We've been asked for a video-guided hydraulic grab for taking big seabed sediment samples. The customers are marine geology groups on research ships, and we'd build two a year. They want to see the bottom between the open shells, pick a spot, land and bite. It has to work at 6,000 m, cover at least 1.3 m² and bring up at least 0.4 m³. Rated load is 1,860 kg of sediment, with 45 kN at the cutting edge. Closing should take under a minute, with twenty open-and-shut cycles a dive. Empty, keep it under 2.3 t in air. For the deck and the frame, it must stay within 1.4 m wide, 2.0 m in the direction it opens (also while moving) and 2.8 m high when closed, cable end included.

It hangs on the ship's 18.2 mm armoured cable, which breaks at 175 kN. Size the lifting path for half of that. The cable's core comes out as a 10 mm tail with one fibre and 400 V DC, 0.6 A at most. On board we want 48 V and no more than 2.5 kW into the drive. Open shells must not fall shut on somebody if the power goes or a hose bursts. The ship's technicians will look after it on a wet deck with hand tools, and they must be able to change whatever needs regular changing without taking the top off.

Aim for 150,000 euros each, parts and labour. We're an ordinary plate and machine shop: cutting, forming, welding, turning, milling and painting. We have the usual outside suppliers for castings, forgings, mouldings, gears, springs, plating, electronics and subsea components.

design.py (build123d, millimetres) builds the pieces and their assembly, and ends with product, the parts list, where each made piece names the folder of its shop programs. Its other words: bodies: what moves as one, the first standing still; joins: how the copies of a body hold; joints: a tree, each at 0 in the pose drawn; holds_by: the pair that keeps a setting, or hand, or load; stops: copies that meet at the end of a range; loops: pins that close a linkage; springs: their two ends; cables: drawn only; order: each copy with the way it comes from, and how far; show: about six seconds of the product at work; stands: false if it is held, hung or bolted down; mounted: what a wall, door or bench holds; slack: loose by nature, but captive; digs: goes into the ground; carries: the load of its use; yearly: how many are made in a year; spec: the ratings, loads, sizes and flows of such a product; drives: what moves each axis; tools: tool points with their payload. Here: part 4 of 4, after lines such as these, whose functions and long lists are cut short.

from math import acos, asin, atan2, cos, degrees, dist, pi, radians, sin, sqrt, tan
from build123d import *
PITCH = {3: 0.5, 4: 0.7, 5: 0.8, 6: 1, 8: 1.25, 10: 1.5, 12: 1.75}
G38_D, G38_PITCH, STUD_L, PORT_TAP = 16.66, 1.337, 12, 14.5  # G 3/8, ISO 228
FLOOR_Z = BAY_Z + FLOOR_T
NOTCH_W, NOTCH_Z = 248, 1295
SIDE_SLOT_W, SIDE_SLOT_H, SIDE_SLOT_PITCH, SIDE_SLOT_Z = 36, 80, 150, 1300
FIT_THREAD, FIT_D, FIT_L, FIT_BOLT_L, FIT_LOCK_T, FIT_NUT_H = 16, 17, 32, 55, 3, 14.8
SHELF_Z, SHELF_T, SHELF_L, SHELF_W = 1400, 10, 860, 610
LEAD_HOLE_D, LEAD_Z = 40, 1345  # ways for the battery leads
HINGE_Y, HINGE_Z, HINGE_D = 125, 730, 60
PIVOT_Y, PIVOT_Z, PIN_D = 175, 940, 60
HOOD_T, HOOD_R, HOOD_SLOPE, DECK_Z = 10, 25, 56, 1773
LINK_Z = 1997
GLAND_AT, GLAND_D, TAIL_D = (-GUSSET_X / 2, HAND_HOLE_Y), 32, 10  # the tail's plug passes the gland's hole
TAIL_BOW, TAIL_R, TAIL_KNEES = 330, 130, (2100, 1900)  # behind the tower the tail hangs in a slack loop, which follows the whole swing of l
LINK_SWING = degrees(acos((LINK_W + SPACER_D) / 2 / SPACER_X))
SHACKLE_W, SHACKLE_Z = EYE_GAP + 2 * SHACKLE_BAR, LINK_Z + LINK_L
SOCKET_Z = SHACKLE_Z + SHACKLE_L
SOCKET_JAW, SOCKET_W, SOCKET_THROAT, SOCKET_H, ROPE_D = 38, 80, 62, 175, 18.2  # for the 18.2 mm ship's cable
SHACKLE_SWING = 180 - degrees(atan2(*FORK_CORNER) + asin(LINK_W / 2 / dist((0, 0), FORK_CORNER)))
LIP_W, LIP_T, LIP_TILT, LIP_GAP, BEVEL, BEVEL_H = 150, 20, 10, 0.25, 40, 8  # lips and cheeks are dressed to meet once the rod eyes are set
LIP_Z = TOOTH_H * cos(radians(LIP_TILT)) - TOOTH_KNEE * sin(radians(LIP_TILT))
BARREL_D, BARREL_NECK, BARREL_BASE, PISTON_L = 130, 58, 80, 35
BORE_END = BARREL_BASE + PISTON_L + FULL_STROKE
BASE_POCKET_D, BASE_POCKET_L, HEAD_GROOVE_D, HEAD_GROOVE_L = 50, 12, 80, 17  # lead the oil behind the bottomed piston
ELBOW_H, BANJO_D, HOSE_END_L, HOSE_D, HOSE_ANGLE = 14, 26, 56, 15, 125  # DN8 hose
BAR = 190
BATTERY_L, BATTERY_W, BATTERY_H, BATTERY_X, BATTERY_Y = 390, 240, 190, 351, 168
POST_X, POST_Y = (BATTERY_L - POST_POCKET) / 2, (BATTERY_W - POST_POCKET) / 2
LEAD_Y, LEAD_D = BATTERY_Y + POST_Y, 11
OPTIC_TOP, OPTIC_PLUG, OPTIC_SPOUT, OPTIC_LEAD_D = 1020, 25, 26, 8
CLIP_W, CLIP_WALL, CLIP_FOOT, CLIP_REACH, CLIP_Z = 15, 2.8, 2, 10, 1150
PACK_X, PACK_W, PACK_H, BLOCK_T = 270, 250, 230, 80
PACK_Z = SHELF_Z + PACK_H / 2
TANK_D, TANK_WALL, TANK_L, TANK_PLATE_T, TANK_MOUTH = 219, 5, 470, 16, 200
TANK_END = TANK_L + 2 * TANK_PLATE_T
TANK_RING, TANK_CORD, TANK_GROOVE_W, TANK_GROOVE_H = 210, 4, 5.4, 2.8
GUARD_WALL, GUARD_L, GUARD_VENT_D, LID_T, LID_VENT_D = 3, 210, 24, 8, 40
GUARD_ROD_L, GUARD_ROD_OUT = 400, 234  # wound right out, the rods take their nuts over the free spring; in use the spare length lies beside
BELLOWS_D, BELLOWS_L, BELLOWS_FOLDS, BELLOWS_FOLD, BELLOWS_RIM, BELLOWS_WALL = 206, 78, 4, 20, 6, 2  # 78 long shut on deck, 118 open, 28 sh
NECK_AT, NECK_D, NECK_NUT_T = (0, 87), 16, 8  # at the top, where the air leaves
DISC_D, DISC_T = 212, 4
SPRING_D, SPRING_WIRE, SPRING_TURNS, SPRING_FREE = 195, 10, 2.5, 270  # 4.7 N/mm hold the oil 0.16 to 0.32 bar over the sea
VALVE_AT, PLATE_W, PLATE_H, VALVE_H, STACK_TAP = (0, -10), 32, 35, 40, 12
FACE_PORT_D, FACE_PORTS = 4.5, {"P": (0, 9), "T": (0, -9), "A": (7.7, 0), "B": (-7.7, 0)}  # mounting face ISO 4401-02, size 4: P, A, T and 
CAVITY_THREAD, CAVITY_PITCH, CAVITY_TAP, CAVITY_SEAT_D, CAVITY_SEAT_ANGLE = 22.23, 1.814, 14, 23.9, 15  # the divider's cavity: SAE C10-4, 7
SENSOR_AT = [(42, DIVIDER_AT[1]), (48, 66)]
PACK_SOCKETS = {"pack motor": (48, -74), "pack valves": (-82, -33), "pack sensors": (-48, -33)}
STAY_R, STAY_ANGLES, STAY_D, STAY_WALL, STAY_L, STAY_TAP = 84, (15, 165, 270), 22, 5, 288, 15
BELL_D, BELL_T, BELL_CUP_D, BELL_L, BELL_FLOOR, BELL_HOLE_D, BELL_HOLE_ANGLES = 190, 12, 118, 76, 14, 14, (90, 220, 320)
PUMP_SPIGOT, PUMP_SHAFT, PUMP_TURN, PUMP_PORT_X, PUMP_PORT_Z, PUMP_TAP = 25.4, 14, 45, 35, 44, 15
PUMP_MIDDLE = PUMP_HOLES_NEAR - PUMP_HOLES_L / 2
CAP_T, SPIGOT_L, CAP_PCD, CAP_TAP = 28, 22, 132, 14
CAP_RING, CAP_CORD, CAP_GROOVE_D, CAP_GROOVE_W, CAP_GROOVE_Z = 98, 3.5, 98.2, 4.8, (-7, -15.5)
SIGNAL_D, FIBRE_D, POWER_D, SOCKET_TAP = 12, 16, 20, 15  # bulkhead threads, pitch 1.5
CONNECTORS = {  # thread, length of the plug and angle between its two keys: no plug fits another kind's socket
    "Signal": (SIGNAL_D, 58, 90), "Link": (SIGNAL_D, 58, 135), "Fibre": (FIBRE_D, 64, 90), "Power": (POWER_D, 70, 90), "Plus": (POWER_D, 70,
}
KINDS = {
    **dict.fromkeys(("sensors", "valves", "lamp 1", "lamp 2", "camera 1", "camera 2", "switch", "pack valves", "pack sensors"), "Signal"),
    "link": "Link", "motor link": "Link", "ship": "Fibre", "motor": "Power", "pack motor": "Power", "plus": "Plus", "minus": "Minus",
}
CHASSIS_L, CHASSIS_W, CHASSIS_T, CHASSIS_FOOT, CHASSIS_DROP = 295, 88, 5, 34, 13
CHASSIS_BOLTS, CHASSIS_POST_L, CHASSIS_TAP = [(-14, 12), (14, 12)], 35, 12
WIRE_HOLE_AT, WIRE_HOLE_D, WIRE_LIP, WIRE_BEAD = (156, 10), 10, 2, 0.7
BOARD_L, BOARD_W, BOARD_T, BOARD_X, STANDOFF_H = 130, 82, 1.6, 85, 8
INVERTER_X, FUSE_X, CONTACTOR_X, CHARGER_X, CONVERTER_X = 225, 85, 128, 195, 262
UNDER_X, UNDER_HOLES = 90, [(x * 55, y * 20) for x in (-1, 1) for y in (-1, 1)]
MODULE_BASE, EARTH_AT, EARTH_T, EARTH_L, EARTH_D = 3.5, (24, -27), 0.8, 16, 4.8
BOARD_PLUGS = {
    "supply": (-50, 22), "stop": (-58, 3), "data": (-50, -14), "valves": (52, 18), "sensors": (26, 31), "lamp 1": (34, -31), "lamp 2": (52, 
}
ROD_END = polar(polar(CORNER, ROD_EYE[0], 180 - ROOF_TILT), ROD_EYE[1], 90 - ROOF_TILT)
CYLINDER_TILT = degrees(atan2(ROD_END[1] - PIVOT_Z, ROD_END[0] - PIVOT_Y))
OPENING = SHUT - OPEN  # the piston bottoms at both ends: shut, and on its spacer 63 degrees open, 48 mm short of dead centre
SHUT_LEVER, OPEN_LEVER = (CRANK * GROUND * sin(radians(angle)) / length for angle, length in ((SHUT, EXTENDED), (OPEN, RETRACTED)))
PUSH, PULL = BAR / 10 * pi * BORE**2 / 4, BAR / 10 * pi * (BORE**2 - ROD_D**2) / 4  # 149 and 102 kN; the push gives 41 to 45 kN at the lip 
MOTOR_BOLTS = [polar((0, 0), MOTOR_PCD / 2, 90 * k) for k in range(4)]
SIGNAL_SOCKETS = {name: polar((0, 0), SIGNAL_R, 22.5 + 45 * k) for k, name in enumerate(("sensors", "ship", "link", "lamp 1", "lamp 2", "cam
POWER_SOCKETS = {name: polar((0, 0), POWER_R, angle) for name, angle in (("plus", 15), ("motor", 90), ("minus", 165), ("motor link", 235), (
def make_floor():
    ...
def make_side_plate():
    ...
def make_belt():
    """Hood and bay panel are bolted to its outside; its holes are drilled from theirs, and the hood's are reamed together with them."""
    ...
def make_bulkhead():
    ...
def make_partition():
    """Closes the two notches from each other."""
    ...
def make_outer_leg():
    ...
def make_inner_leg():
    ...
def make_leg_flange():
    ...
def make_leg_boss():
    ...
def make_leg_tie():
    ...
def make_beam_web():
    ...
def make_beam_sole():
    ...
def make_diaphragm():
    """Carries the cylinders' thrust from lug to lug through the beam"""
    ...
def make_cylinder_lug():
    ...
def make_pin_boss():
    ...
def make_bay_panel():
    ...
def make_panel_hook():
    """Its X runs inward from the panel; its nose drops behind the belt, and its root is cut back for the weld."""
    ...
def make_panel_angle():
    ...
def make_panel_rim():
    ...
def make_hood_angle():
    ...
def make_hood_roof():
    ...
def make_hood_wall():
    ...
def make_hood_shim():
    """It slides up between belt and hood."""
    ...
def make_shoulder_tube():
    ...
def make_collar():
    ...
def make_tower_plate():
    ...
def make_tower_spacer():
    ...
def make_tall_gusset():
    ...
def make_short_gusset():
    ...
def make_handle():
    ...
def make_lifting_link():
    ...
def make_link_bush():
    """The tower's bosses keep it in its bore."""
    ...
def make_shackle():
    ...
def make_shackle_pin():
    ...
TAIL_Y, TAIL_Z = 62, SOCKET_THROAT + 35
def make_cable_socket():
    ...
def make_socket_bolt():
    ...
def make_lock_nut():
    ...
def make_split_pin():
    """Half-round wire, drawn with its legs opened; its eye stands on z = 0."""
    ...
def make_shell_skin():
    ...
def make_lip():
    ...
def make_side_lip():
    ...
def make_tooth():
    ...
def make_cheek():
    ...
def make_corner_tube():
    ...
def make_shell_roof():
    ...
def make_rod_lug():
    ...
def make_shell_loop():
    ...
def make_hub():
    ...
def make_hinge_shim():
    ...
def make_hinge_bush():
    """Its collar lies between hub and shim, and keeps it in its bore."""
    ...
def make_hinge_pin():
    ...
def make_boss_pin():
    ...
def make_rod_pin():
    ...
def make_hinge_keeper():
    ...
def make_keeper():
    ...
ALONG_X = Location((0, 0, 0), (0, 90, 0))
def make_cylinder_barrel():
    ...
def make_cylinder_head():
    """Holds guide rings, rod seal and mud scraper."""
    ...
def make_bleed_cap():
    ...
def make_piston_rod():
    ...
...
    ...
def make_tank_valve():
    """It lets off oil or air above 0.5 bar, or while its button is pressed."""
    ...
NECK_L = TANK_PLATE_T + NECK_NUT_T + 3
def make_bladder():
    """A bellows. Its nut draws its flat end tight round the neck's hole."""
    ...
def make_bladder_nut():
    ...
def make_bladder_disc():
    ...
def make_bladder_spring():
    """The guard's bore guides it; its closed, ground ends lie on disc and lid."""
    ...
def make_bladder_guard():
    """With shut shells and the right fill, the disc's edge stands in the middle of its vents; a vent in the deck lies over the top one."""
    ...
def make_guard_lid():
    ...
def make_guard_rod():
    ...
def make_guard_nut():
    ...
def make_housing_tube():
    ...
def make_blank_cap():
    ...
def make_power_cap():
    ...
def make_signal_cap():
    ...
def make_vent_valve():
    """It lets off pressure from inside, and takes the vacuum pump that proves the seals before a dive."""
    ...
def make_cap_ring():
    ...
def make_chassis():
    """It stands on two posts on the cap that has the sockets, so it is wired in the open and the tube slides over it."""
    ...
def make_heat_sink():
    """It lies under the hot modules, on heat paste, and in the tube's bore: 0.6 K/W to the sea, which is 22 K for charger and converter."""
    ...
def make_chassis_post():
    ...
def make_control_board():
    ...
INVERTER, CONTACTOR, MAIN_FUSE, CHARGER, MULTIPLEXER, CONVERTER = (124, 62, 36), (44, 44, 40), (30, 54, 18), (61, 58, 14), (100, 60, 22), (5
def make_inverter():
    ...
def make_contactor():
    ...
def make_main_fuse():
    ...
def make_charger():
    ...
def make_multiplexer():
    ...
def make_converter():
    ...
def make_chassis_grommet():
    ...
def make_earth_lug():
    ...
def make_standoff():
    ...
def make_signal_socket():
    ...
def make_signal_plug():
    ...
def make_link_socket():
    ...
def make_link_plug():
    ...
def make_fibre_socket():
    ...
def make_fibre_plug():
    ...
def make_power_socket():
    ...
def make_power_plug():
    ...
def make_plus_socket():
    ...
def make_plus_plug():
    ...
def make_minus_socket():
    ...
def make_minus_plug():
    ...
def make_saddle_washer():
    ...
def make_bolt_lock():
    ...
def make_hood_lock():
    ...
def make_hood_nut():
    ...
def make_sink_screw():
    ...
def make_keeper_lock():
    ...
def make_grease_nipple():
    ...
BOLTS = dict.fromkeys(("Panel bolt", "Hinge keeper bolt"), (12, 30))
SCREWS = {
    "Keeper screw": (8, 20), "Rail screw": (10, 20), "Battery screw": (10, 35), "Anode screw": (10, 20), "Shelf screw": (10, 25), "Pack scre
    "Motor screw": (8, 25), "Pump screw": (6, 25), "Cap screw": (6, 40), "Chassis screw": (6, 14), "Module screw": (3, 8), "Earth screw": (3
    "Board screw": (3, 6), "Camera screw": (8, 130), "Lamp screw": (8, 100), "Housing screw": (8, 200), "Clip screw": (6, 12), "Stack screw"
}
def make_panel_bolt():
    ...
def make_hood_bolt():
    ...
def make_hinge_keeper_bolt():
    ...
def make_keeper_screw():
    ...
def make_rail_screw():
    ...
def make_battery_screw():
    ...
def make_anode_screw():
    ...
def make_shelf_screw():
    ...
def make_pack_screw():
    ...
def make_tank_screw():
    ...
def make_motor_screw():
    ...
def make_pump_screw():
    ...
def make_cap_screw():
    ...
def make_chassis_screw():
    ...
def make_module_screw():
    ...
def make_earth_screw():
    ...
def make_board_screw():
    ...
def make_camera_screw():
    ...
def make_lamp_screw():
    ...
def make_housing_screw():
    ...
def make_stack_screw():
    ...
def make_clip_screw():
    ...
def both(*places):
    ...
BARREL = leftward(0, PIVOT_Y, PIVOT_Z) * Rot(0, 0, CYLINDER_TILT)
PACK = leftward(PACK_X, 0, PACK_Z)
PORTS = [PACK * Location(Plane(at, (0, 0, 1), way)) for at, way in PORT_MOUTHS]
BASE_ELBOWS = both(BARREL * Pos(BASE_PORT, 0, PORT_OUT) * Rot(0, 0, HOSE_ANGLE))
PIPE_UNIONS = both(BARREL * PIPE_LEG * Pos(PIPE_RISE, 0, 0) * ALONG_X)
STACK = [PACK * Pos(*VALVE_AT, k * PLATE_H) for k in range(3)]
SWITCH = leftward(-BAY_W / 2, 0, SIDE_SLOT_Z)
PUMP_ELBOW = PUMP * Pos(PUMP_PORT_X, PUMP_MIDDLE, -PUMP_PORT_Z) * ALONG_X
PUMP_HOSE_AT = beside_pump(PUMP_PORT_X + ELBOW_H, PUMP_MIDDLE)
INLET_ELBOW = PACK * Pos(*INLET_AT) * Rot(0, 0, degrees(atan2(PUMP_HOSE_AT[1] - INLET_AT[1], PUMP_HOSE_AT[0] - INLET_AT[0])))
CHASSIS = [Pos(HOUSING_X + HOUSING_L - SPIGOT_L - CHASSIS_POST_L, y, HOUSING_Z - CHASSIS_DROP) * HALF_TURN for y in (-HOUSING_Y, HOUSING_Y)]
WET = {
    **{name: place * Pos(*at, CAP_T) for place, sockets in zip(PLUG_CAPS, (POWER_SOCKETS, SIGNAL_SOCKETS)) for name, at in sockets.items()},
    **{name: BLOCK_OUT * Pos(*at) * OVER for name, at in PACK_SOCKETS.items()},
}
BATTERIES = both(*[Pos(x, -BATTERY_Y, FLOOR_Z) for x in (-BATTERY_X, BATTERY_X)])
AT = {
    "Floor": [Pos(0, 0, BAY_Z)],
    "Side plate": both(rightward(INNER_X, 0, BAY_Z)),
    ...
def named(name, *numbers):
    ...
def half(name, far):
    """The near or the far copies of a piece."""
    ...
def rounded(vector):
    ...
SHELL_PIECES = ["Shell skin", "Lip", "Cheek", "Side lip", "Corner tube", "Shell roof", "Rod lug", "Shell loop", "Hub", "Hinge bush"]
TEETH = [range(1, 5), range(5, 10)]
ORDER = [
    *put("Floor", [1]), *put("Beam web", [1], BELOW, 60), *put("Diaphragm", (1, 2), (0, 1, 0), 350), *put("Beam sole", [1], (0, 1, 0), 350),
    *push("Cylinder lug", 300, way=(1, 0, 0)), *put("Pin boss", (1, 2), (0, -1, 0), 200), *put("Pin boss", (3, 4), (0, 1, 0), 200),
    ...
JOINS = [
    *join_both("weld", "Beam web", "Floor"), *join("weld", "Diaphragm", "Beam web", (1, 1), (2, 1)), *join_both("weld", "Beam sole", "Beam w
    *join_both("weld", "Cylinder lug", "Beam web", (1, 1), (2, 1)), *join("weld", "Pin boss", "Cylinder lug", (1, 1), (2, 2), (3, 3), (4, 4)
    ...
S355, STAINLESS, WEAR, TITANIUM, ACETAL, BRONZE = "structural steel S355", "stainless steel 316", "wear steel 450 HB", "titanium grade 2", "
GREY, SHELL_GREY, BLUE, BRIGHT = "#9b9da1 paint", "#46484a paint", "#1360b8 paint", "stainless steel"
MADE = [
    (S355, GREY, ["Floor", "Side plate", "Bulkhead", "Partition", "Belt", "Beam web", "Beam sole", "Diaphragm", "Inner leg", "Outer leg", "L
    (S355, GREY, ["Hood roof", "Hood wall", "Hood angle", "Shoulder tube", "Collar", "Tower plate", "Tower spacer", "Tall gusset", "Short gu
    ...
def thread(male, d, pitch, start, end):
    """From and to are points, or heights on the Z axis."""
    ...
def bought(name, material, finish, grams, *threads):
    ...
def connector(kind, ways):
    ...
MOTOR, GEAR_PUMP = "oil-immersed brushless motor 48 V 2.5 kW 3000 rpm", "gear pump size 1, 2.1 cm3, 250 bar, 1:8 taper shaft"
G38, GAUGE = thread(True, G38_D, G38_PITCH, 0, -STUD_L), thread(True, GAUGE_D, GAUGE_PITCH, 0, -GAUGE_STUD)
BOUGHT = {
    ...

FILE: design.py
    "Flow divider": bought("cartridge flow divider and combiner 50:50 with end-of-stroke relief, for cavity C10-4, 4 to 15 l/min, with O-rings and back-up rings", "steel", "zinc steel", 140, thread(True, CAVITY_THREAD, CAVITY_PITCH, -CAVITY_SEAT_L, 3 - CAVITY_TAP)),
    "Pressure sensor": bought("differential pressure sensor 250 bar, 26 V, 4-20 mA, M12x1.5 with captive seal", STAINLESS, BRIGHT, 90, thread(True, SENSOR_D, 1.5, 0, -SENSOR_STUD)),
    "Pump body": bought(GEAR_PUMP, "aluminium", "aluminium", 950, *[thread(False, G38_D, G38_PITCH, (k * PUMP_PORT_X, PUMP_MIDDLE, -PUMP_PORT_Z), (k * (PUMP_PORT_X - PORT_TAP), PUMP_MIDDLE, -PUMP_PORT_Z)) for k in (-1, 1)]),
    "Pump shaft": bought(GEAR_PUMP, "steel", "steel", 170),
    "Coupling": bought("jaw coupling 55 mm, keyed bores 19 and 1:8 taper, 17 N m", "aluminium", "aluminium", 300),
    "Strainer": bought("suction strainer G3/8, 10 l/min", STAINLESS, BRIGHT, 90, G38),
    "Motor stator": bought(MOTOR, "steel", "black paint", 9000, *[thread(False, 8, PITCH[8], (x, y, 0), (x, y, 16)) for x, y in MOTOR_BOLTS]),
    "Motor rotor": bought(MOTOR, "steel", "steel", 3600),
    "Bladder": bought("compensation bellows 3 l, moulded-in neck M16x1.5", "rubber NBR", "black rubber", 550, thread(True, NECK_D, 1.5, (*NECK_AT, 4 - TANK_PLATE_T), (*NECK_AT, -NECK_L))),
    "Bladder nut": bought("thin hexagon nut M16x1.5", STAINLESS, BRIGHT, 18, thread(False, NECK_D, 1.5, 0, NECK_NUT_T)),
    "Bladder spring": bought(f"compression spring, wire {SPRING_WIRE}, {SPRING_D + SPRING_WIRE} outside, free length {SPRING_FREE}, 4.7 N/mm, ground ends", STAINLESS, BRIGHT, 1650),
    "Tank valve": bought("overpressure valve 0.5 bar with bleed button, M10x1 with captive seal", STAINLESS, BRIGHT, 30, GAUGE),
    "Vent valve": bought("housing relief valve with vacuum test port, M12x1.5 with face seal, 600 bar", TITANIUM, "titanium", 25, thread(True, SIGNAL_D, 1.5, 0, -12)),
    "Inverter": bought("brushless motor inverter 48 V 100 A, RS-485", "aluminium", "black paint", 520),
    "Contactor": bought("sealed contactor 48 V 150 A with pre-charge circuit, coil 26 V 0.3 A", "PBT-GF30", "black plastic", 190),
    "Main fuse": bought("fuse holder with 100 A 80 V fuse and 10 A tap", "PBT-GF30", "red plastic", 70),
    "Charger": bought("isolated charger 400 V DC to 54 V, 200 W, with input fuse, insulation monitor and two input-live contacts", "aluminium", "black paint", 110),
    "Multiplexer": bought("fibre multiplexer 26 V 8 W, two video and one RS-485 channel", "aluminium", "aluminium", 220),
    "Converter": bought("DC converter 48 V to 26 V, 200 W, current-limited, with remote-on input and cut-off under 43 V", "aluminium", "black paint", 100),
    "Standoff": bought("stainless spacer with stud, M3, 8 high", STAINLESS, BRIGHT, 1.6, thread(True, 3, PITCH[3], 0, -6), thread(False, 3, PITCH[3], STANDOFF_H, STANDOFF_H - 6)),
    "Chassis post": bought(f"stainless spacer with stud, M6, {CHASSIS_POST_L} high", STAINLESS, BRIGHT, 24, thread(True, 6, PITCH[6], 0, 2 - CHASSIS_TAP), thread(False, 6, PITCH[6], CHASSIS_POST_L, CHASSIS_POST_L + 2 - CHASSIS_TAP)),
    **connector("Signal", "4 ways, 600 V 10 A"), **connector("Link", "8 ways, 600 V 10 A"), **connector("Fibre", "hybrid: one single-mode fibre and 3 ways, 600 V 5 A"),
    **connector("Power", "3 ways, 100 A"), **connector("Plus", "1 way, 100 A, key A"), **connector("Minus", "1 way, 100 A, key B"),
    "Grease nipple": bought("stainless A4 cone-head greaser, M10x1", STAINLESS, BRIGHT, 6, thread(True, 10, 1, 0, -5.5)),
    "Tank ring": {"bought": f"ORING {TANK_RING}x{TANK_CORD}", "material": "rubber NBR"},
    "Cap ring": {"bought": f"ORING {CAP_RING}x{CAP_CORD}", "material": "rubber NBR"},  # 90 Shore A
    **{name: {"bought": size, "material": STAINLESS, "finish": BRIGHT} for name, size in {
        "Stay rod": f"ROD M10x{STAY_ROD_L}", "Stay nut": "ISO7040 M10", "Guard rod": f"ROD M8x{GUARD_ROD_L}", "Guard nut": "ISO7040 M8", "Ring nut": "ISO7040 M12", "Hood nut": f"ISO4032 M{FIT_THREAD}", "Saddle washer": "ISO7089 M8", "Sink screw": "ISO10642 M5x16",
        **{name: f"ISO4017 M{d}x{length}" for name, (d, length) in BOLTS.items()}, **{name: f"ISO4762 M{d}x{length}" for name, (d, length) in SCREWS.items()},
    }.items()},
}


# Cables and hoses


def spot(place, *at):
    return (place * Pos(*at)).position


def run(corners, radius, body="frame"):
    """Points and directions along straights that are joined by bends."""
    corners = [Vector(corner) for corner in corners]
    ways = [(b - a).normalized() for a, b in zip(corners, corners[1:])]
    points = [(corners[0], ways[0])]
    for corner, before, after in zip(corners[1:], ways, ways[1:]):
        half_turn = radians(before.get_angle(after) / 2)
        back, crown = radius * tan(half_turn), corner + (after - before).normalized() * radius * (1 / cos(half_turn) - 1)
        points += [(corner - before * back, before), (crown, (before + after).normalized()), (corner + after * back, after)]
    return [[body, rounded(at), rounded(way)] for at, way in [*points, (corners[-1], ways[-1])]]


def cable(d, *corners, finish="black rubber"):
    return {"d": d, "finish": finish, "through": run(corners, 3.3 * d)}


def wire(d, place, *corners, finish="red plastic"):
    return cable(d, *[spot(place, *corner) for corner in corners], finish=finish)


def mouth(place, length):
    """The end of a plug or fitting on its Z axis, and the way into it."""
    return rounded(spot(place, 0, 0, length)), rounded(spot(place, 0, 0, -1) - place.position)


def hose(port, down_x, far, end):
    start = spot(port, HOSE_END_L, 0, ELBOW_H)
    return {"d": HOSE_D, "finish": "black rubber", "through": [*run([start, (down_x, start.Y, start.Z), (down_x, start.Y, SHELF_Z - 30)], 4 * HOSE_D), [f"barrel {'AB'[far]}", *end]]}


def post(battery, side):
    """A battery's connector, plus on the right, and the bend of the lead above it."""
    return [spot(BATTERIES[battery], side * POST_X, -POST_Y, z) for z in (BATTERY_H, LEAD_Z - FLOOR_Z)]


def plug_end(name, x=None):
    """Where a cable leaves its plug, or a point further along that line."""
    at = spot(WET[name], 0, 0, CONNECTORS[KINDS[name]][1])
    return at if x is None else Vector(x, at.Y, at.Z)


def from_plug(name, x):
    return plug_end(name), plug_end(name, x)


def to_plug(name, x):
    return plug_end(name, x), plug_end(name)


def optic_lead(name, down_x, lane_y, unit_place):
    """From the telemetry cap down through the shelf, over the partition if need be, through its clip and out through a notch."""
    end = spot(unit_place, OPTIC_SPOUT, 0, OPTIC_PLUG)
    x, over = (NOTCH_W / 2 - CLIP_WALL - OPTIC_LEAD_D / 2) * (1 if end.X > 0 else -1), SHELF_Z - 48
    turn = [(down_x, lane_y, over), (down_x, 70 if end.Y > 0 else -60, over - (end.X < 0) * 12)]
    return cable(OPTIC_LEAD_D, *from_plug(name, down_x), *turn, (x, end.Y, FLOOR_Z + 110), (x, end.Y, end.Z), end)


def board_plug(name, z=CHASSIS_T + STANDOFF_H + BOARD_T):
    """In the telemetry chassis' own coordinates."""
    x, y = BOARD_PLUGS[name]
    return BOARD_X - x, -y, z


def way_in(name, x, aside=(0, 0)):
    """From the inner end of a socket to x, in its chassis' own coordinates; wires that share the bore lie aside."""
    across, up = {**POWER_SOCKETS, **SIGNAL_SOCKETS}[name]
    return [(at, aside[0] - across, aside[1] + up + CHASSIS_DROP) for at in (12 - CAP_T - SPIGOT_L - CHASSIS_POST_L, x)]


def board_wire(name, y, z, aside=(0, 0)):
    """From a socket over the chassis' foot, and down to its plug on the board."""
    x = board_plug(name)[0]
    return wire(3, CHASSIS[1], *way_in(name, -24, aside), (-12, y, z), *[(x - 35, y, z)] * (x > 70), board_plug(name, z), board_plug(name))


MODULE_TOP = CHASSIS_T + CHARGER[2]
TAIL_LOOP = [(0, TAIL_Y, SOCKET_Z + TAIL_Z), (0, TAIL_BOW, SOCKET_Z + TAIL_Z), (GLAND_AT[0], TAIL_BOW, TAIL_KNEES[0]), (*GLAND_AT, TAIL_KNEES[1]), (*GLAND_AT, DECK_Z)]
TAIL_ON = ["socket", "socket", "socket", "shackle", "link", "link", "link", "frame", "frame", "frame"]  # what carries each stretch of the loop along

# Supply. The ship's cable brings 400 V DC at 0.6 A to the charger and its fibre to the multiplexer, both through the hybrid connector; its screen earths the telemetry housing, its armour the frame.
# 48 V rail, 70 A: four fused batteries in series, 25 mm2 leads, 100 A fuse, contactor with pre-charge, inverter, three 10 mm2 phases to the pump motor.
# A 10 A tap of the fuse holder takes 48 V through the main switch and the link cable to the converter, and the charger's 54 V at 3.7 A back; the link's minus comes from the inverter.
# 26 V rail, 7.5 A from the converter to the control board, with a fuse in each branch: multiplexer (0.3 A), two cameras (0.5 and 0.25 A), two lamps (1.5 A each),
# two valve coils (1.2 A each, one at a time), the contactor's coil (0.3 A) and two pressure sensors (4-20 mA). The board talks RS-485 to multiplexer and inverter.
# Stop: the button on deck cuts the cable's 400 V, and the charger's two contacts open. One drops the board's relay, which feeds the coils of contactor and valve; the other turns the converter off.
# So the pump stops without the processor, the counterbalance valve holds the shells, and a stowed grab draws nothing.
# Off: the main switch, which takes a padlock, opens the tap with one pole and the contactor's coil with the other.
# The cores that share a way are drawn as one cable
CABLES = [
    {"d": ROPE_D, "finish": "steel", "through": [["socket", [0, 0, SOCKET_Z + SOCKET_H + rise], [0, 0, 1]] for rise in (0, 120)]},
    {"d": TAIL_D, "finish": "black rubber", "through": [
        *[[body, at, way] for body, (_, at, way) in zip(TAIL_ON, run(TAIL_LOOP, TAIL_R))],
        *run([(*GLAND_AT, DECK_Z + 40), (*GLAND_AT, DECK_Z - 160), (60, 262, DECK_Z - 60), (200, 262, DECK_Z - 60), *to_plug("ship", 200)], 40)]},  # its slack brings the plug up through the hand hole
    *[hose(PORTS[2 * far], 85, far, mouth(BASE_ELBOWS[far] * Pos(0, 0, ELBOW_H) * ALONG_X, HOSE_END_L)) for far in (0, 1)],
    *[hose(PORTS[2 * far + 1], 25, far, mouth(PIPE_UNIONS[far], UNION_L)) for far in (0, 1)],
    cable(HOSE_D, spot(PUMP_ELBOW, HOSE_END_L, 0, ELBOW_H), spot(PACK, *PUMP_HOSE_AT, ELBOW_H), spot(INLET_ELBOW, HOSE_END_L, 0, ELBOW_H)),
    *[cable(LEAD_D, *post(a, -1), *reversed(post(b, 1))) for a, b in ((0, 3), (3, 2), (2, 1))],
    cable(LEAD_D, *post(0, 1), (70, -LEAD_Y, LEAD_Z), *to_plug("plus", 70), finish="red rubber"),
    cable(LEAD_D, *post(1, -1), (85, -LEAD_Y, LEAD_Z), *to_plug("minus", 85)),
    cable(16, *from_plug("motor", 490), *to_plug("pack motor", 490)),
    cable(9, *from_plug("link", 55), (55, plug_end("link").Y, PACK_Z + 140), (55, plug_end("motor link").Y, PACK_Z + 140), *to_plug("motor link", 55)),
    cable(8, spot(SWITCH, 0, 0, -SWITCH_L), (-466, 0, SIDE_SLOT_Z), (-466, -108, SHELF_Z), (-466, -108, PACK_Z + 30), (-466, -150, PACK_Z + 95), (42, plug_end("switch").Y, PACK_Z + 95), *to_plug("switch", 42)),
    cable(8, *from_plug("sensors", 470), *to_plug("pack sensors", 470)), cable(8, *from_plug("valves", 445), *to_plug("pack valves", 445)),
    optic_lead("camera 1", 44, 196, AT["Colour camera"][0]), optic_lead("camera 2", 66, 205, AT["Mono camera"][0]), optic_lead("lamp 1", 104, 180, AT["Lamp"][0]), optic_lead("lamp 2", 55, 180, AT["Lamp"][1]),
    # in the tank
    wire(12, PACK, (*PACK_SOCKETS["pack motor"], 12 - BLOCK_T), (*PACK_SOCKETS["pack motor"], 90), (*BELL_HOLES[2], 170), (*BELL_HOLES[2], STAY_L + BELL_T + MOTOR_LEAD_Z)),
    wire(4, PACK, (*PACK_SOCKETS["pack valves"], 12 - BLOCK_T), (*PACK_SOCKETS["pack valves"], 30), (-40, -58, 90), (0, -58, 90), (0, VALVE_AT[1] - COIL_D / 2, 90)),
    *[wire(3, PACK, *[(PACK_SOCKETS["pack sensors"][0] + x, PACK_SOCKETS["pack sensors"][1], z) for z in (12 - BLOCK_T, over)], (*at, over), (*at, SENSOR_H)) for at, x, over in zip(SENSOR_AT, (2, -2), (SENSOR_H + 20, 130))],
    # in the motor housing: plus through fuse and contactor to the inverter, minus, three phases; tap and coil to the switch, and on to the link; data
    wire(6, CHASSIS[0], *way_in("plus", -30), (-10, -30, 39), (16, -30, 39), (50, -14, 15), (FUSE_X - MAIN_FUSE[0] / 2, -14, 15)),
    wire(6, CHASSIS[0], (FUSE_X + MAIN_FUSE[0] / 2, 0, 15), (CONTACTOR_X - CONTACTOR[0] / 2, 0, 15)),
    wire(6, CHASSIS[0], (CONTACTOR_X + CONTACTOR[0] / 2, 0, 25), (INVERTER_X - INVERTER[0] / 2, 0, 25)),
    wire(6, CHASSIS[0], *way_in("minus", -30), (-10, 30, 39), (30, 30, 39), (70, 27, 30), (INVERTER_X - INVERTER[0] / 2, 27, 30), finish="black plastic"),
    wire(10, CHASSIS[0], *way_in("motor", 35), (88, -28, 32), (INVERTER_X - INVERTER[0] / 2, -28, 32), finish="blue plastic"),
    wire(3, CHASSIS[0], *way_in("switch", -20, (0, 2.5)), (-20, 0, 10), (-20, 2, 38), (FUSE_X, 6, 38), (FUSE_X, 6, CHASSIS_T + MAIN_FUSE[2])),
    wire(3, CHASSIS[0], *way_in("switch", -12, (2.5, -1.5)), (-12, 5, 10), (-12, 6, 38), (20, 12, 38), (CONTACTOR_X - CONTACTOR[0] / 2, 12, 38), finish="grey plastic"),
    wire(3, CHASSIS[0], *way_in("switch", -4, (-2.5, -1.5)), *reversed(way_in("motor link", -4, (2.5, -1.5)))),
    wire(3, CHASSIS[0], *way_in("motor link", -20, (0, 2.5)), (-20, 22.5, 10), (-20, 22.5, 38), (20, 18, 38), (CONTACTOR_X - CONTACTOR[0] / 2, 18, 38), finish="grey plastic"),
    wire(3, CHASSIS[0], (CONTACTOR_X + CONTACTOR[0] / 2, 18, 36), (INVERTER_X - INVERTER[0] / 2, 18, 36), finish="grey plastic"),
    # in the telemetry housing: the board's seven cables to the sockets; 400 V, earth, fibre, 48 V, video, and the leads between the modules
    board_wire("sensors", -31, 41), board_wire("valves", -23, 39), board_wire("lamp 1", 31, 41), board_wire("lamp 2", 23, 39), board_wire("link", 20, 50, (2, 0)),
    board_wire("camera 1", 4, 38, (-2, 1)), board_wire("camera 2", -4, 42, (2, 1)),
    wire(3, CHASSIS[1], *way_in("ship", CHARGER_X, (0, 3)), (CHARGER_X, way_in("ship", 0)[0][1], MODULE_TOP)),
    wire(3, CHASSIS[1], *way_in("ship", -22, (-3, -2)), (-17, -24, 20), (-17, EARTH_AT[1], -2.5), (EARTH_AT[0] - EARTH_L, EARTH_AT[1], -2.5), finish="green plastic"),
    wire(2, CHASSIS[1], *way_in("ship", -8, (3, -2)), (-8, 0, 28), (-8, 0, -12), (UNDER_X - MULTIPLEXER[0] / 2, 0, -12), finish="yellow plastic"),
    wire(3, CHASSIS[1], *way_in("link", CHARGER_X, (-2, 0)), (CHARGER_X, way_in("link", 0, (-2, 0))[0][1], MODULE_TOP)),
    *[wire(3, CHASSIS[1], *way_in(name, UNDER_X - MULTIPLEXER[0] / 2, (y, 1)), finish="grey plastic") for name, y in (("camera 1", 2), ("camera 2", -2))],
    *[wire(3, CHASSIS[1], (CHARGER_X + CHARGER[0] / 2, y, 13), (CONVERTER_X - CONVERTER[0] / 2, y, 13), finish=finish) for y, finish in ((12, "red plastic"), (-12, "grey plastic"))],
    *[wire(3, CHASSIS[1], (x, board_plug(name)[1], MODULE_TOP), (x, board_plug(name)[1], 40), board_plug(name, 40), board_plug(name)) for name, x in (("supply", CONVERTER_X), ("stop", CHARGER_X - 20))],
    wire(3, CHASSIS[1], board_plug("data"), board_plug("data", 40), (*WIRE_HOLE_AT, 40), (*WIRE_HOLE_AT, -14), (UNDER_X + MULTIPLEXER[0] / 2, WIRE_HOLE_AT[1], -14), finish="grey plastic"),
]


def shell_body(far):
    return [*[copy for name in SHELL_PIECES for copy in named(name, *half(name, far))], *named("Tooth", *TEETH[far]), *named("Rod pin", far + 1), *named("Keeper", far + 4), *[copy for name in ("Keeper lock", "Keeper screw") for copy in named(name, 2 * far + 7, 2 * far + 8)], *named("Grease nipple", far + 8)]


BODIES = {
    "socket": ["Cable socket-1", "Socket bolt-1", "Lock nut-2", "Split pin-2"],
    "shackle": ["Shackle-1", "Shackle pin-1", "Lock nut-1", "Split pin-1"],
    "link": ["Lifting link-1", "Link bush-1"],
    "pump shaft": ["Motor rotor-1", "Coupling-1", "Pump shaft-1"],
    **{f"shell {side}": shell_body(far) for far, side in enumerate("AB")},
    **{f"barrel {side}": [
        *[f"{name}-{far + 1}" for name in ("Cylinder barrel", "Cylinder head", "Bleed cap", "Hose elbow", "Banjo bolt", "Burst valve", "Tube elbow", "Return pipe", "Pipe union", "Pipe clip", "Clip screw")],
        *named("Test coupling", 2 * far + 1, 2 * far + 2),
    ] for far, side in enumerate("AB")},
    **{f"rod {side}": [f"{name}-{far + 1}" for name in ("Piston rod", "Rod nut", "Rod eye")] for far, side in enumerate("AB")},
}
BODIES["frame"] = [copy for name in AT for copy in named(name) if not any(copy in copies for copies in BODIES.values())]
SIDES = (("A", -1, 1), ("B", 1, 2))
OIL_WAYS = [
    (spot(INLET_ELBOW, HOSE_END_L - 4, 0, ELBOW_H), spot(STACK[2], *FACE_PORTS["P"], 3)),
    *[(spot(port, 0, 0, -80), spot(port, HOSE_END_L - 4, 0, ELBOW_H)) for port in PORTS],
    *[(spot(elbow, HOSE_END_L - 4, 0, ELBOW_H), spot(barrel, BARREL_BASE - 3, 0, 0)) for elbow, barrel in zip(BASE_ELBOWS, both(BARREL))],
    *[(spot(union, 0, 0, UNION_L - 3), spot(barrel, BORE_END + 3, 0, HEAD_GROOVE_D / 2)) for union, barrel in zip(PIPE_UNIONS, both(BARREL))],
]


def copies(name, piece):
    return [place * piece for place in AT[name]]


if __name__ == "__main__":
    assembly = Compound(children=[
        *copies("Floor", make_floor()),  # Floor
        *copies("Side plate", make_side_plate()),  # Side plate
        *copies("Bulkhead", make_bulkhead()),  # Bulkhead
        *copies("Partition", make_partition()),  # Partition
        *copies("Belt", make_belt()),  # Belt
        *copies("Beam web", make_beam_web()),  # Beam web
        *copies("Beam sole", make_beam_sole()),  # Beam sole
        *copies("Diaphragm", make_diaphragm()),  # Diaphragm
        *copies("Inner leg", make_inner_leg()),  # Inner leg
        *copies("Outer leg", make_outer_leg()),  # Outer leg
        *copies("Leg tie", make_leg_tie()),  # Leg tie
        *copies("Leg flange", make_leg_flange()),  # Leg flange
        *copies("Leg boss", make_leg_boss()),  # Leg boss
        *copies("Cylinder lug", make_cylinder_lug()),  # Cylinder lug
        *copies("Pin boss", make_pin_boss()),  # Pin boss
        *copies("Bay panel", make_bay_panel()),  # Bay panel
        *copies("Panel angle", make_panel_angle()),  # Panel angle
        *copies("Panel rim", make_panel_rim()),  # Panel rim
        *copies("Panel hook", make_panel_hook()),  # Panel hook
        *copies("Lashing ring", make_lashing_ring()),  # Lashing ring
        *copies("Ring nut", make_ring_nut()),  # Ring nut
        *copies("Hood shim", make_hood_shim()),  # Hood shim
        *copies("Hood nut", make_hood_nut()),  # Hood nut
        *copies("Hood roof", make_hood_roof()),  # Hood roof
        *copies("Hood wall", make_hood_wall()),  # Hood wall
        *copies("Hood angle", make_hood_angle()),  # Hood angle
        *copies("Shoulder tube", make_shoulder_tube()),  # Shoulder tube
        *copies("Collar", make_collar()),  # Collar
        *copies("Tower plate", make_tower_plate()),  # Tower plate
        *copies("Tower spacer", make_tower_spacer()),  # Tower spacer
        *copies("Tall gusset", make_tall_gusset()),  # Tall gusset
        *copies("Short gusset", make_short_gusset()),  # Short gusset
        *copies("Handle", make_handle()),  # Handle
        *copies("Lifting link", make_lifting_link()),  # Lifting link
        *copies("Link bush", make_link_bush()),  # Link bush
        *copies("Shackle", make_shackle()),  # Shackle
        *copies("Shackle pin", make_shackle_pin()),  # Shackle pin
        *copies("Cable socket", make_cable_socket()),  # Cable socket
        *copies("Socket bolt", make_socket_bolt()),  # Socket bolt
        *copies("Lock nut", make_lock_nut()),  # Lock nut
        *copies("Split pin", make_split_pin()),  # Split pin
        *copies("Shell skin", make_shell_skin()),  # Shell skin
        *copies("Lip", make_lip()),  # Lip
        *copies("Tooth", make_tooth()),  # Tooth
        *copies("Cheek", make_cheek()),  # Cheek
        *copies("Side lip", make_side_lip()),  # Side lip
        *copies("Corner tube", make_corner_tube()),  # Corner tube
        *copies("Shell roof", make_shell_roof()),  # Shell roof
        *copies("Rod lug", make_rod_lug()),  # Rod lug
        *copies("Shell loop", make_shell_loop()),  # Shell loop
        *copies("Hub", make_hub()),  # Hub
        *copies("Hinge bush", make_hinge_bush()),  # Hinge bush
        *copies("Hinge shim", make_hinge_shim()),  # Hinge shim
        *copies("Hinge pin", make_hinge_pin()),  # Hinge pin
        *copies("Hinge keeper", make_hinge_keeper()),  # Hinge keeper
        *copies("Boss pin", make_boss_pin()),  # Boss pin
        *copies("Rod pin", make_rod_pin()),  # Rod pin
        *copies("Keeper", make_keeper()),  # Keeper
        *copies("Cylinder barrel", make_cylinder_barrel()),  # Cylinder barrel
        *copies("Cylinder head", make_cylinder_head()),  # Cylinder head
        *copies("Bleed cap", make_bleed_cap()),  # Bleed cap
        *copies("Piston rod", make_piston_rod()),  # Piston rod
        *copies("Rod eye", make_rod_eye()),  # Rod eye
        *copies("Rod nut", make_rod_nut()),  # Rod nut
        *copies("Burst valve", make_burst_valve()),  # Burst valve
        *copies("Test coupling", make_test_coupling()),  # Test coupling
        *copies("Tube elbow", make_tube_elbow()),  # Tube elbow
        *copies("Return pipe", make_return_pipe()),  # Return pipe
        *copies("Pipe union", make_pipe_union()),  # Pipe union
        *copies("Hose elbow", make_hose_elbow()),  # Hose elbow
        *copies("Banjo bolt", make_banjo_bolt()),  # Banjo bolt
        *copies("Pipe clip", make_pipe_clip()),  # Pipe clip
        *copies("Lead clip", make_lead_clip()),  # Lead clip
        *copies("Grommet", make_grommet()),  # Grommet

        *copies("Edge trim", make_edge_trim()),  # Edge trim
        *copies("Tail gland", make_tail_gland()),  # Tail gland
        *copies("Gland nut", make_gland_nut()),  # Gland nut
        *copies("Main switch", make_main_switch()),  # Main switch
        *copies("Battery", make_battery()),  # Battery
        *copies("Battery pin", make_battery_pin()),  # Battery pin
        *copies("Battery rail", make_battery_rail()),  # Battery rail
        *copies("Anode", make_anode()),  # Anode
        *copies("Camera cradle", make_camera_cradle()),  # Camera cradle
        *copies("Lamp cradle", make_lamp_cradle()),  # Lamp cradle
        *copies("Camera saddle", make_camera_saddle()),  # Camera saddle
        *copies("Lamp saddle", make_lamp_saddle()),  # Lamp saddle
        *copies("Colour camera", make_colour_camera()),  # Colour camera
        *copies("Mono camera", make_mono_camera()),  # Mono camera
        *copies("Lamp", make_lamp()),  # Lamp
        *copies("Shelf", make_shelf()),  # Shelf
        *copies("Valve block", make_valve_block()),  # Valve block
        *copies("Gallery plug", make_gallery_plug()),  # Gallery plug
        *copies("Fill plug", make_fill_plug()),  # Fill plug
        *copies("Relief valve", make_relief_valve()),  # Relief valve
        *copies("Solenoid valve", make_solenoid_valve()),  # Solenoid valve
        *copies("Counterbalance valve", make_counterbalance_valve()),  # Counterbalance valve
        *copies("Flow divider", make_flow_divider()),  # Flow divider
        *copies("Pressure sensor", make_pressure_sensor()),  # Pressure sensor
        *copies("Stay rod", make_stay_rod()),  # Stay rod
        *copies("Stay", make_stay()),  # Stay
        *copies("Bell housing", make_bell_housing()),  # Bell housing
        *copies("Stay nut", make_stay_nut()),  # Stay nut
        *copies("Pump body", make_pump_body()),  # Pump body
        *copies("Pump shaft", make_pump_shaft()),  # Pump shaft
        *copies("Coupling", make_coupling()),  # Coupling
        *copies("Strainer", make_strainer()),  # Strainer
        *copies("Motor stator", make_motor_stator()),  # Motor stator
        *copies("Motor rotor", make_motor_rotor()),  # Motor rotor
        *copies("Tank ring", make_tank_ring()),  # Tank ring
        *copies("Tank flange", make_tank_flange()),  # Tank flange
        *copies("Tank tube", make_tank_tube()),  # Tank tube
        *copies("Tank end", make_tank_end()),  # Tank end
        *copies("Tank valve", make_tank_valve()),  # Tank valve
        *copies("Bladder", make_bladder()),  # Bladder
        *copies("Bladder nut", make_bladder_nut()),  # Bladder nut
        *copies("Bladder disc", make_bladder_disc()),  # Bladder disc
        *copies("Bladder spring", make_bladder_spring()),  # Bladder spring
        *copies("Bladder guard", make_bladder_guard()),  # Bladder guard
        *copies("Guard lid", make_guard_lid()),  # Guard lid
        *copies("Housing tube", make_housing_tube()),  # Housing tube
        *copies("Blank cap", make_blank_cap()),  # Blank cap
        *copies("Power cap", make_power_cap()),  # Power cap
        *copies("Signal cap", make_signal_cap()),  # Signal cap
        *copies("Vent valve", make_vent_valve()),  # Vent valve
        *copies("Cap ring", make_cap_ring()),  # Cap ring
        *copies("Housing saddle", make_housing_saddle()),  # Housing saddle
        *copies("Chassis", make_chassis()),  # Chassis
        *copies("Chassis post", make_chassis_post()),  # Chassis post
        *copies("Heat sink", make_heat_sink()),  # Heat sink
        *copies("Inverter", make_inverter()),  # Inverter
        *copies("Contactor", make_contactor()),  # Contactor
        *copies("Main fuse", make_main_fuse()),  # Main fuse
        *copies("Charger", make_charger()),  # Charger
        *copies("Multiplexer", make_multiplexer()),  # Multiplexer
        *copies("Converter", make_converter()),  # Converter
        *copies("Chassis grommet", make_chassis_grommet()),  # Chassis grommet
        *copies("Earth lug", make_earth_lug()),  # Earth lug
        *copies("Standoff", make_standoff()),  # Standoff
        *copies("Control board", make_control_board()),  # Control board
        *copies("Signal socket", make_signal_socket()),  # Signal socket
        *copies("Signal plug", make_signal_plug()),  # Signal plug
        *copies("Link socket", make_link_socket()),  # Link socket
        *copies("Link plug", make_link_plug()),  # Link plug
        *copies("Fibre socket", make_fibre_socket()),  # Fibre socket
        *copies("Fibre plug", make_fibre_plug()),  # Fibre plug
        *copies("Power socket", make_power_socket()),  # Power socket
        *copies("Power plug", make_power_plug()),  # Power plug
        *copies("Plus socket", make_plus_socket()),  # Plus socket
        *copies("Plus plug", make_plus_plug()),  # Plus plug
        *copies("Minus socket", make_minus_socket()),  # Minus socket
        *copies("Minus plug", make_minus_plug()),  # Minus plug
        *copies("Grease nipple", make_grease_nipple()),  # Grease nipple
        *copies("Bolt lock", make_bolt_lock()),  # Bolt lock
        *copies("Hood lock", make_hood_lock()),  # Hood lock
        *copies("Keeper lock", make_keeper_lock()),  # Keeper lock
        *copies("Panel bolt", make_panel_bolt()),  # Panel bolt
        *copies("Hood bolt", make_hood_bolt()),  # Hood bolt
        *copies("Hinge keeper bolt", make_hinge_keeper_bolt()),  # Hinge keeper bolt
        *copies("Keeper screw", make_keeper_screw()),  # Keeper screw
        *copies("Clip screw", make_clip_screw()),  # Clip screw
        *copies("Rail screw", make_rail_screw()),  # Rail screw
        *copies("Battery screw", make_battery_screw()),  # Battery screw
        *copies("Earth screw", make_earth_screw()),  # Earth screw
        *copies("Anode screw", make_anode_screw()),  # Anode screw
        *copies("Shelf screw", make_shelf_screw()),  # Shelf screw
        *copies("Pack screw", make_pack_screw()),  # Pack screw
        *copies("Tank screw", make_tank_screw()),  # Tank screw
        *copies("Motor screw", make_motor_screw()),  # Motor screw
        *copies("Pump screw", make_pump_screw()),  # Pump screw
        *copies("Guard rod", make_guard_rod()),  # Guard rod
        *copies("Guard nut", make_guard_nut()),  # Guard nut
        *copies("Cap screw", make_cap_screw()),  # Cap screw
        *copies("Chassis screw", make_chassis_screw()),  # Chassis screw
        *copies("Sink screw", make_sink_screw()),  # Sink screw
        *copies("Stack screw", make_stack_screw()),  # Stack screw
        *copies("Module screw", make_module_screw()),  # Module screw
        *copies("Board screw", make_board_screw()),  # Board screw
        *copies("Saddle washer", make_saddle_washer()),  # Saddle washer
        *copies("Camera screw", make_camera_screw()),  # Camera screw
        *copies("Lamp screw", make_lamp_screw()),  # Lamp screw
        *copies("Housing screw", make_housing_screw()),  # Housing screw
    ])

product = {
    "name": "Hydraulic video grab for seabed sediment, 6000 m",
    "yearly": 2,
    "pieces": {**{name: {"folder": name.lower().replace(" ", "_"), "material": material, "finish": finish} for material, finish, names in MADE for name in names}, **BOUGHT},
    "bodies": BODIES,
    "joins": JOINS,
    "joints": [
        {"name": "socket swing", "type": "hinge", "on": "socket", "moves": "shackle", "at": [0, 0, SOCKET_Z], "axis": [1, 0, 0], "slack": True},
        {"name": "shackle swing", "type": "hinge", "on": "shackle", "moves": "link", "at": [0, 0, SHACKLE_Z], "axis": [0, 1, 0], "range": [-SHACKLE_SWING, SHACKLE_SWING], "holds_by": "load"},
        {"name": "link swing", "type": "hinge", "on": "link", "moves": "frame", "at": [0, 0, LINK_Z], "axis": [0, 1, 0], "range": [-LINK_SWING, LINK_SWING], "holds_by": "load"},
        {"name": "pump", "type": "hinge", "on": "frame", "moves": "pump shaft", "at": [0, 0, PACK_Z], "axis": [1, 0, 0]},
        *[joint for side, out, _ in SIDES for joint in (
            {"name": f"shell {side}", "type": "hinge", "on": "frame", "moves": f"shell {side}", "at": [0, out * HINGE_Y, HINGE_Z], "axis": [out, 0, 0], "range": [0, OPENING]},
            {"name": f"cylinder {side}", "type": "hinge", "on": "frame", "moves": f"barrel {side}", "at": [0, out * PIVOT_Y, PIVOT_Z], "axis": [out, 0, 0]},
            {"name": f"stroke {side}", "type": "slide", "on": f"barrel {side}", "moves": f"rod {side}", "at": [0, out * ROD_END[0], ROD_END[1]], "axis": [0, out * cos(radians(CYLINDER_TILT)), sin(radians(CYLINDER_TILT))]},
        )],
    ],
    "loops": [{"between": [f"rod {side}", f"shell {side}"], "at": [0, out * ROD_END[0], ROD_END[1]], "axis": [1, 0, 0]} for side, out, _ in SIDES],
    "stops": [
        *[{"joint": "link swing", "at": sign * LINK_SWING, "between": ["Lifting link-1", f"Tower spacer-{k}"]} for sign, k in ((-1, 1), (1, 2))],
        *[{"joint": "shackle swing", "at": sign * SHACKLE_SWING, "between": ["Cable socket-1", "Lifting link-1"]} for sign in (-1, 1)],
        *[{"joint": f"shell {side}", "at": at, "between": [f"Piston rod-{k}", f"{end}-{k}"]} for side, _, k in SIDES for at, end in ((0, "Cylinder head"), (OPENING, "Cylinder barrel"))],
    ],
    "drives": [  # the shells' rated torque is the least in their range (pulling, wide open) and their peak that of the bite; their speed is the mean, and their brake the counterbalance valve
        *[{"joint": f"shell {side}", "by": [f"Cylinder barrel-{k}", f"Piston rod-{k}"], "rated": round(0.9 * PULL * OPEN_LEVER / 1000), "peak": round(PUSH * SHUT_LEVER / 1000), "speed": 2, "brake": True} for side, _, k in SIDES],
        {"joint": "pump", "by": ["Motor stator-1", "Motor rotor-1"], "rated": 7, "peak": 9.5, "speed": 18000},
    ],
    "tools": [{"on": f"Lip-{k}", "at": [0, out * LIP_W, LIP_Z + 2 * LIP_T], "payload_kg": 930} for _, out, k in SIDES],
    "carries": [{"on": named("Shell skin"), "newtons": 18250}],
    "springs": [{"copy": "Bladder spring-1", **{end: ["frame", rounded(spot(PACK, 0, 0, TANK_END + z))] for end, z in (("from", BELLOWS_L + DISC_T), ("to", GUARD_L))}}],
    "cables": CABLES,
    "order": ORDER,
    "show": [
        {"move": {"shell A": OPENING, "shell B": OPENING, "pump": 1440}, "seconds": 2},
        {"light": True, "seconds": 0.4},
        {"move": {"shackle swing": 3, "socket swing": 2, "link swing": -1}, "seconds": 0.6},
        {"move": {"shackle swing": 0, "socket swing": 0, "link swing": 0}, "seconds": 0.6},
        {"move": {"shell A": 0, "shell B": 0, "pump": 2880}, "seconds": 2.6},
    ],
    "stands": False,
    "mounted": ["Cable socket-1"],
    "digs": [*named("Lip"), *named("Tooth"), *named("Shell skin"), *named("Cheek"), *named("Side lip")],
    "spec": {
        "size": [None, 1600, 2400], "grams": 2010000, "volts": 48, "watts": 2500, "ip": 68,
        "loads": [
            *[{"in": copy, "bar": BAR} for copy in ("Valve block-1", *named("Return pipe"))],
            {"on": "Lip-1", "newtons": 45000, "way": [0, -1, 0], "at": [0, -LIP_GAP, LIP_Z + LIP_T / 2]},
        ],
        "flows": [{"of": "oil", "bar": BAR, "in": rounded(start), "out": rounded(end), "bore": 4} for start, end in OIL_WAYS],
    },
}
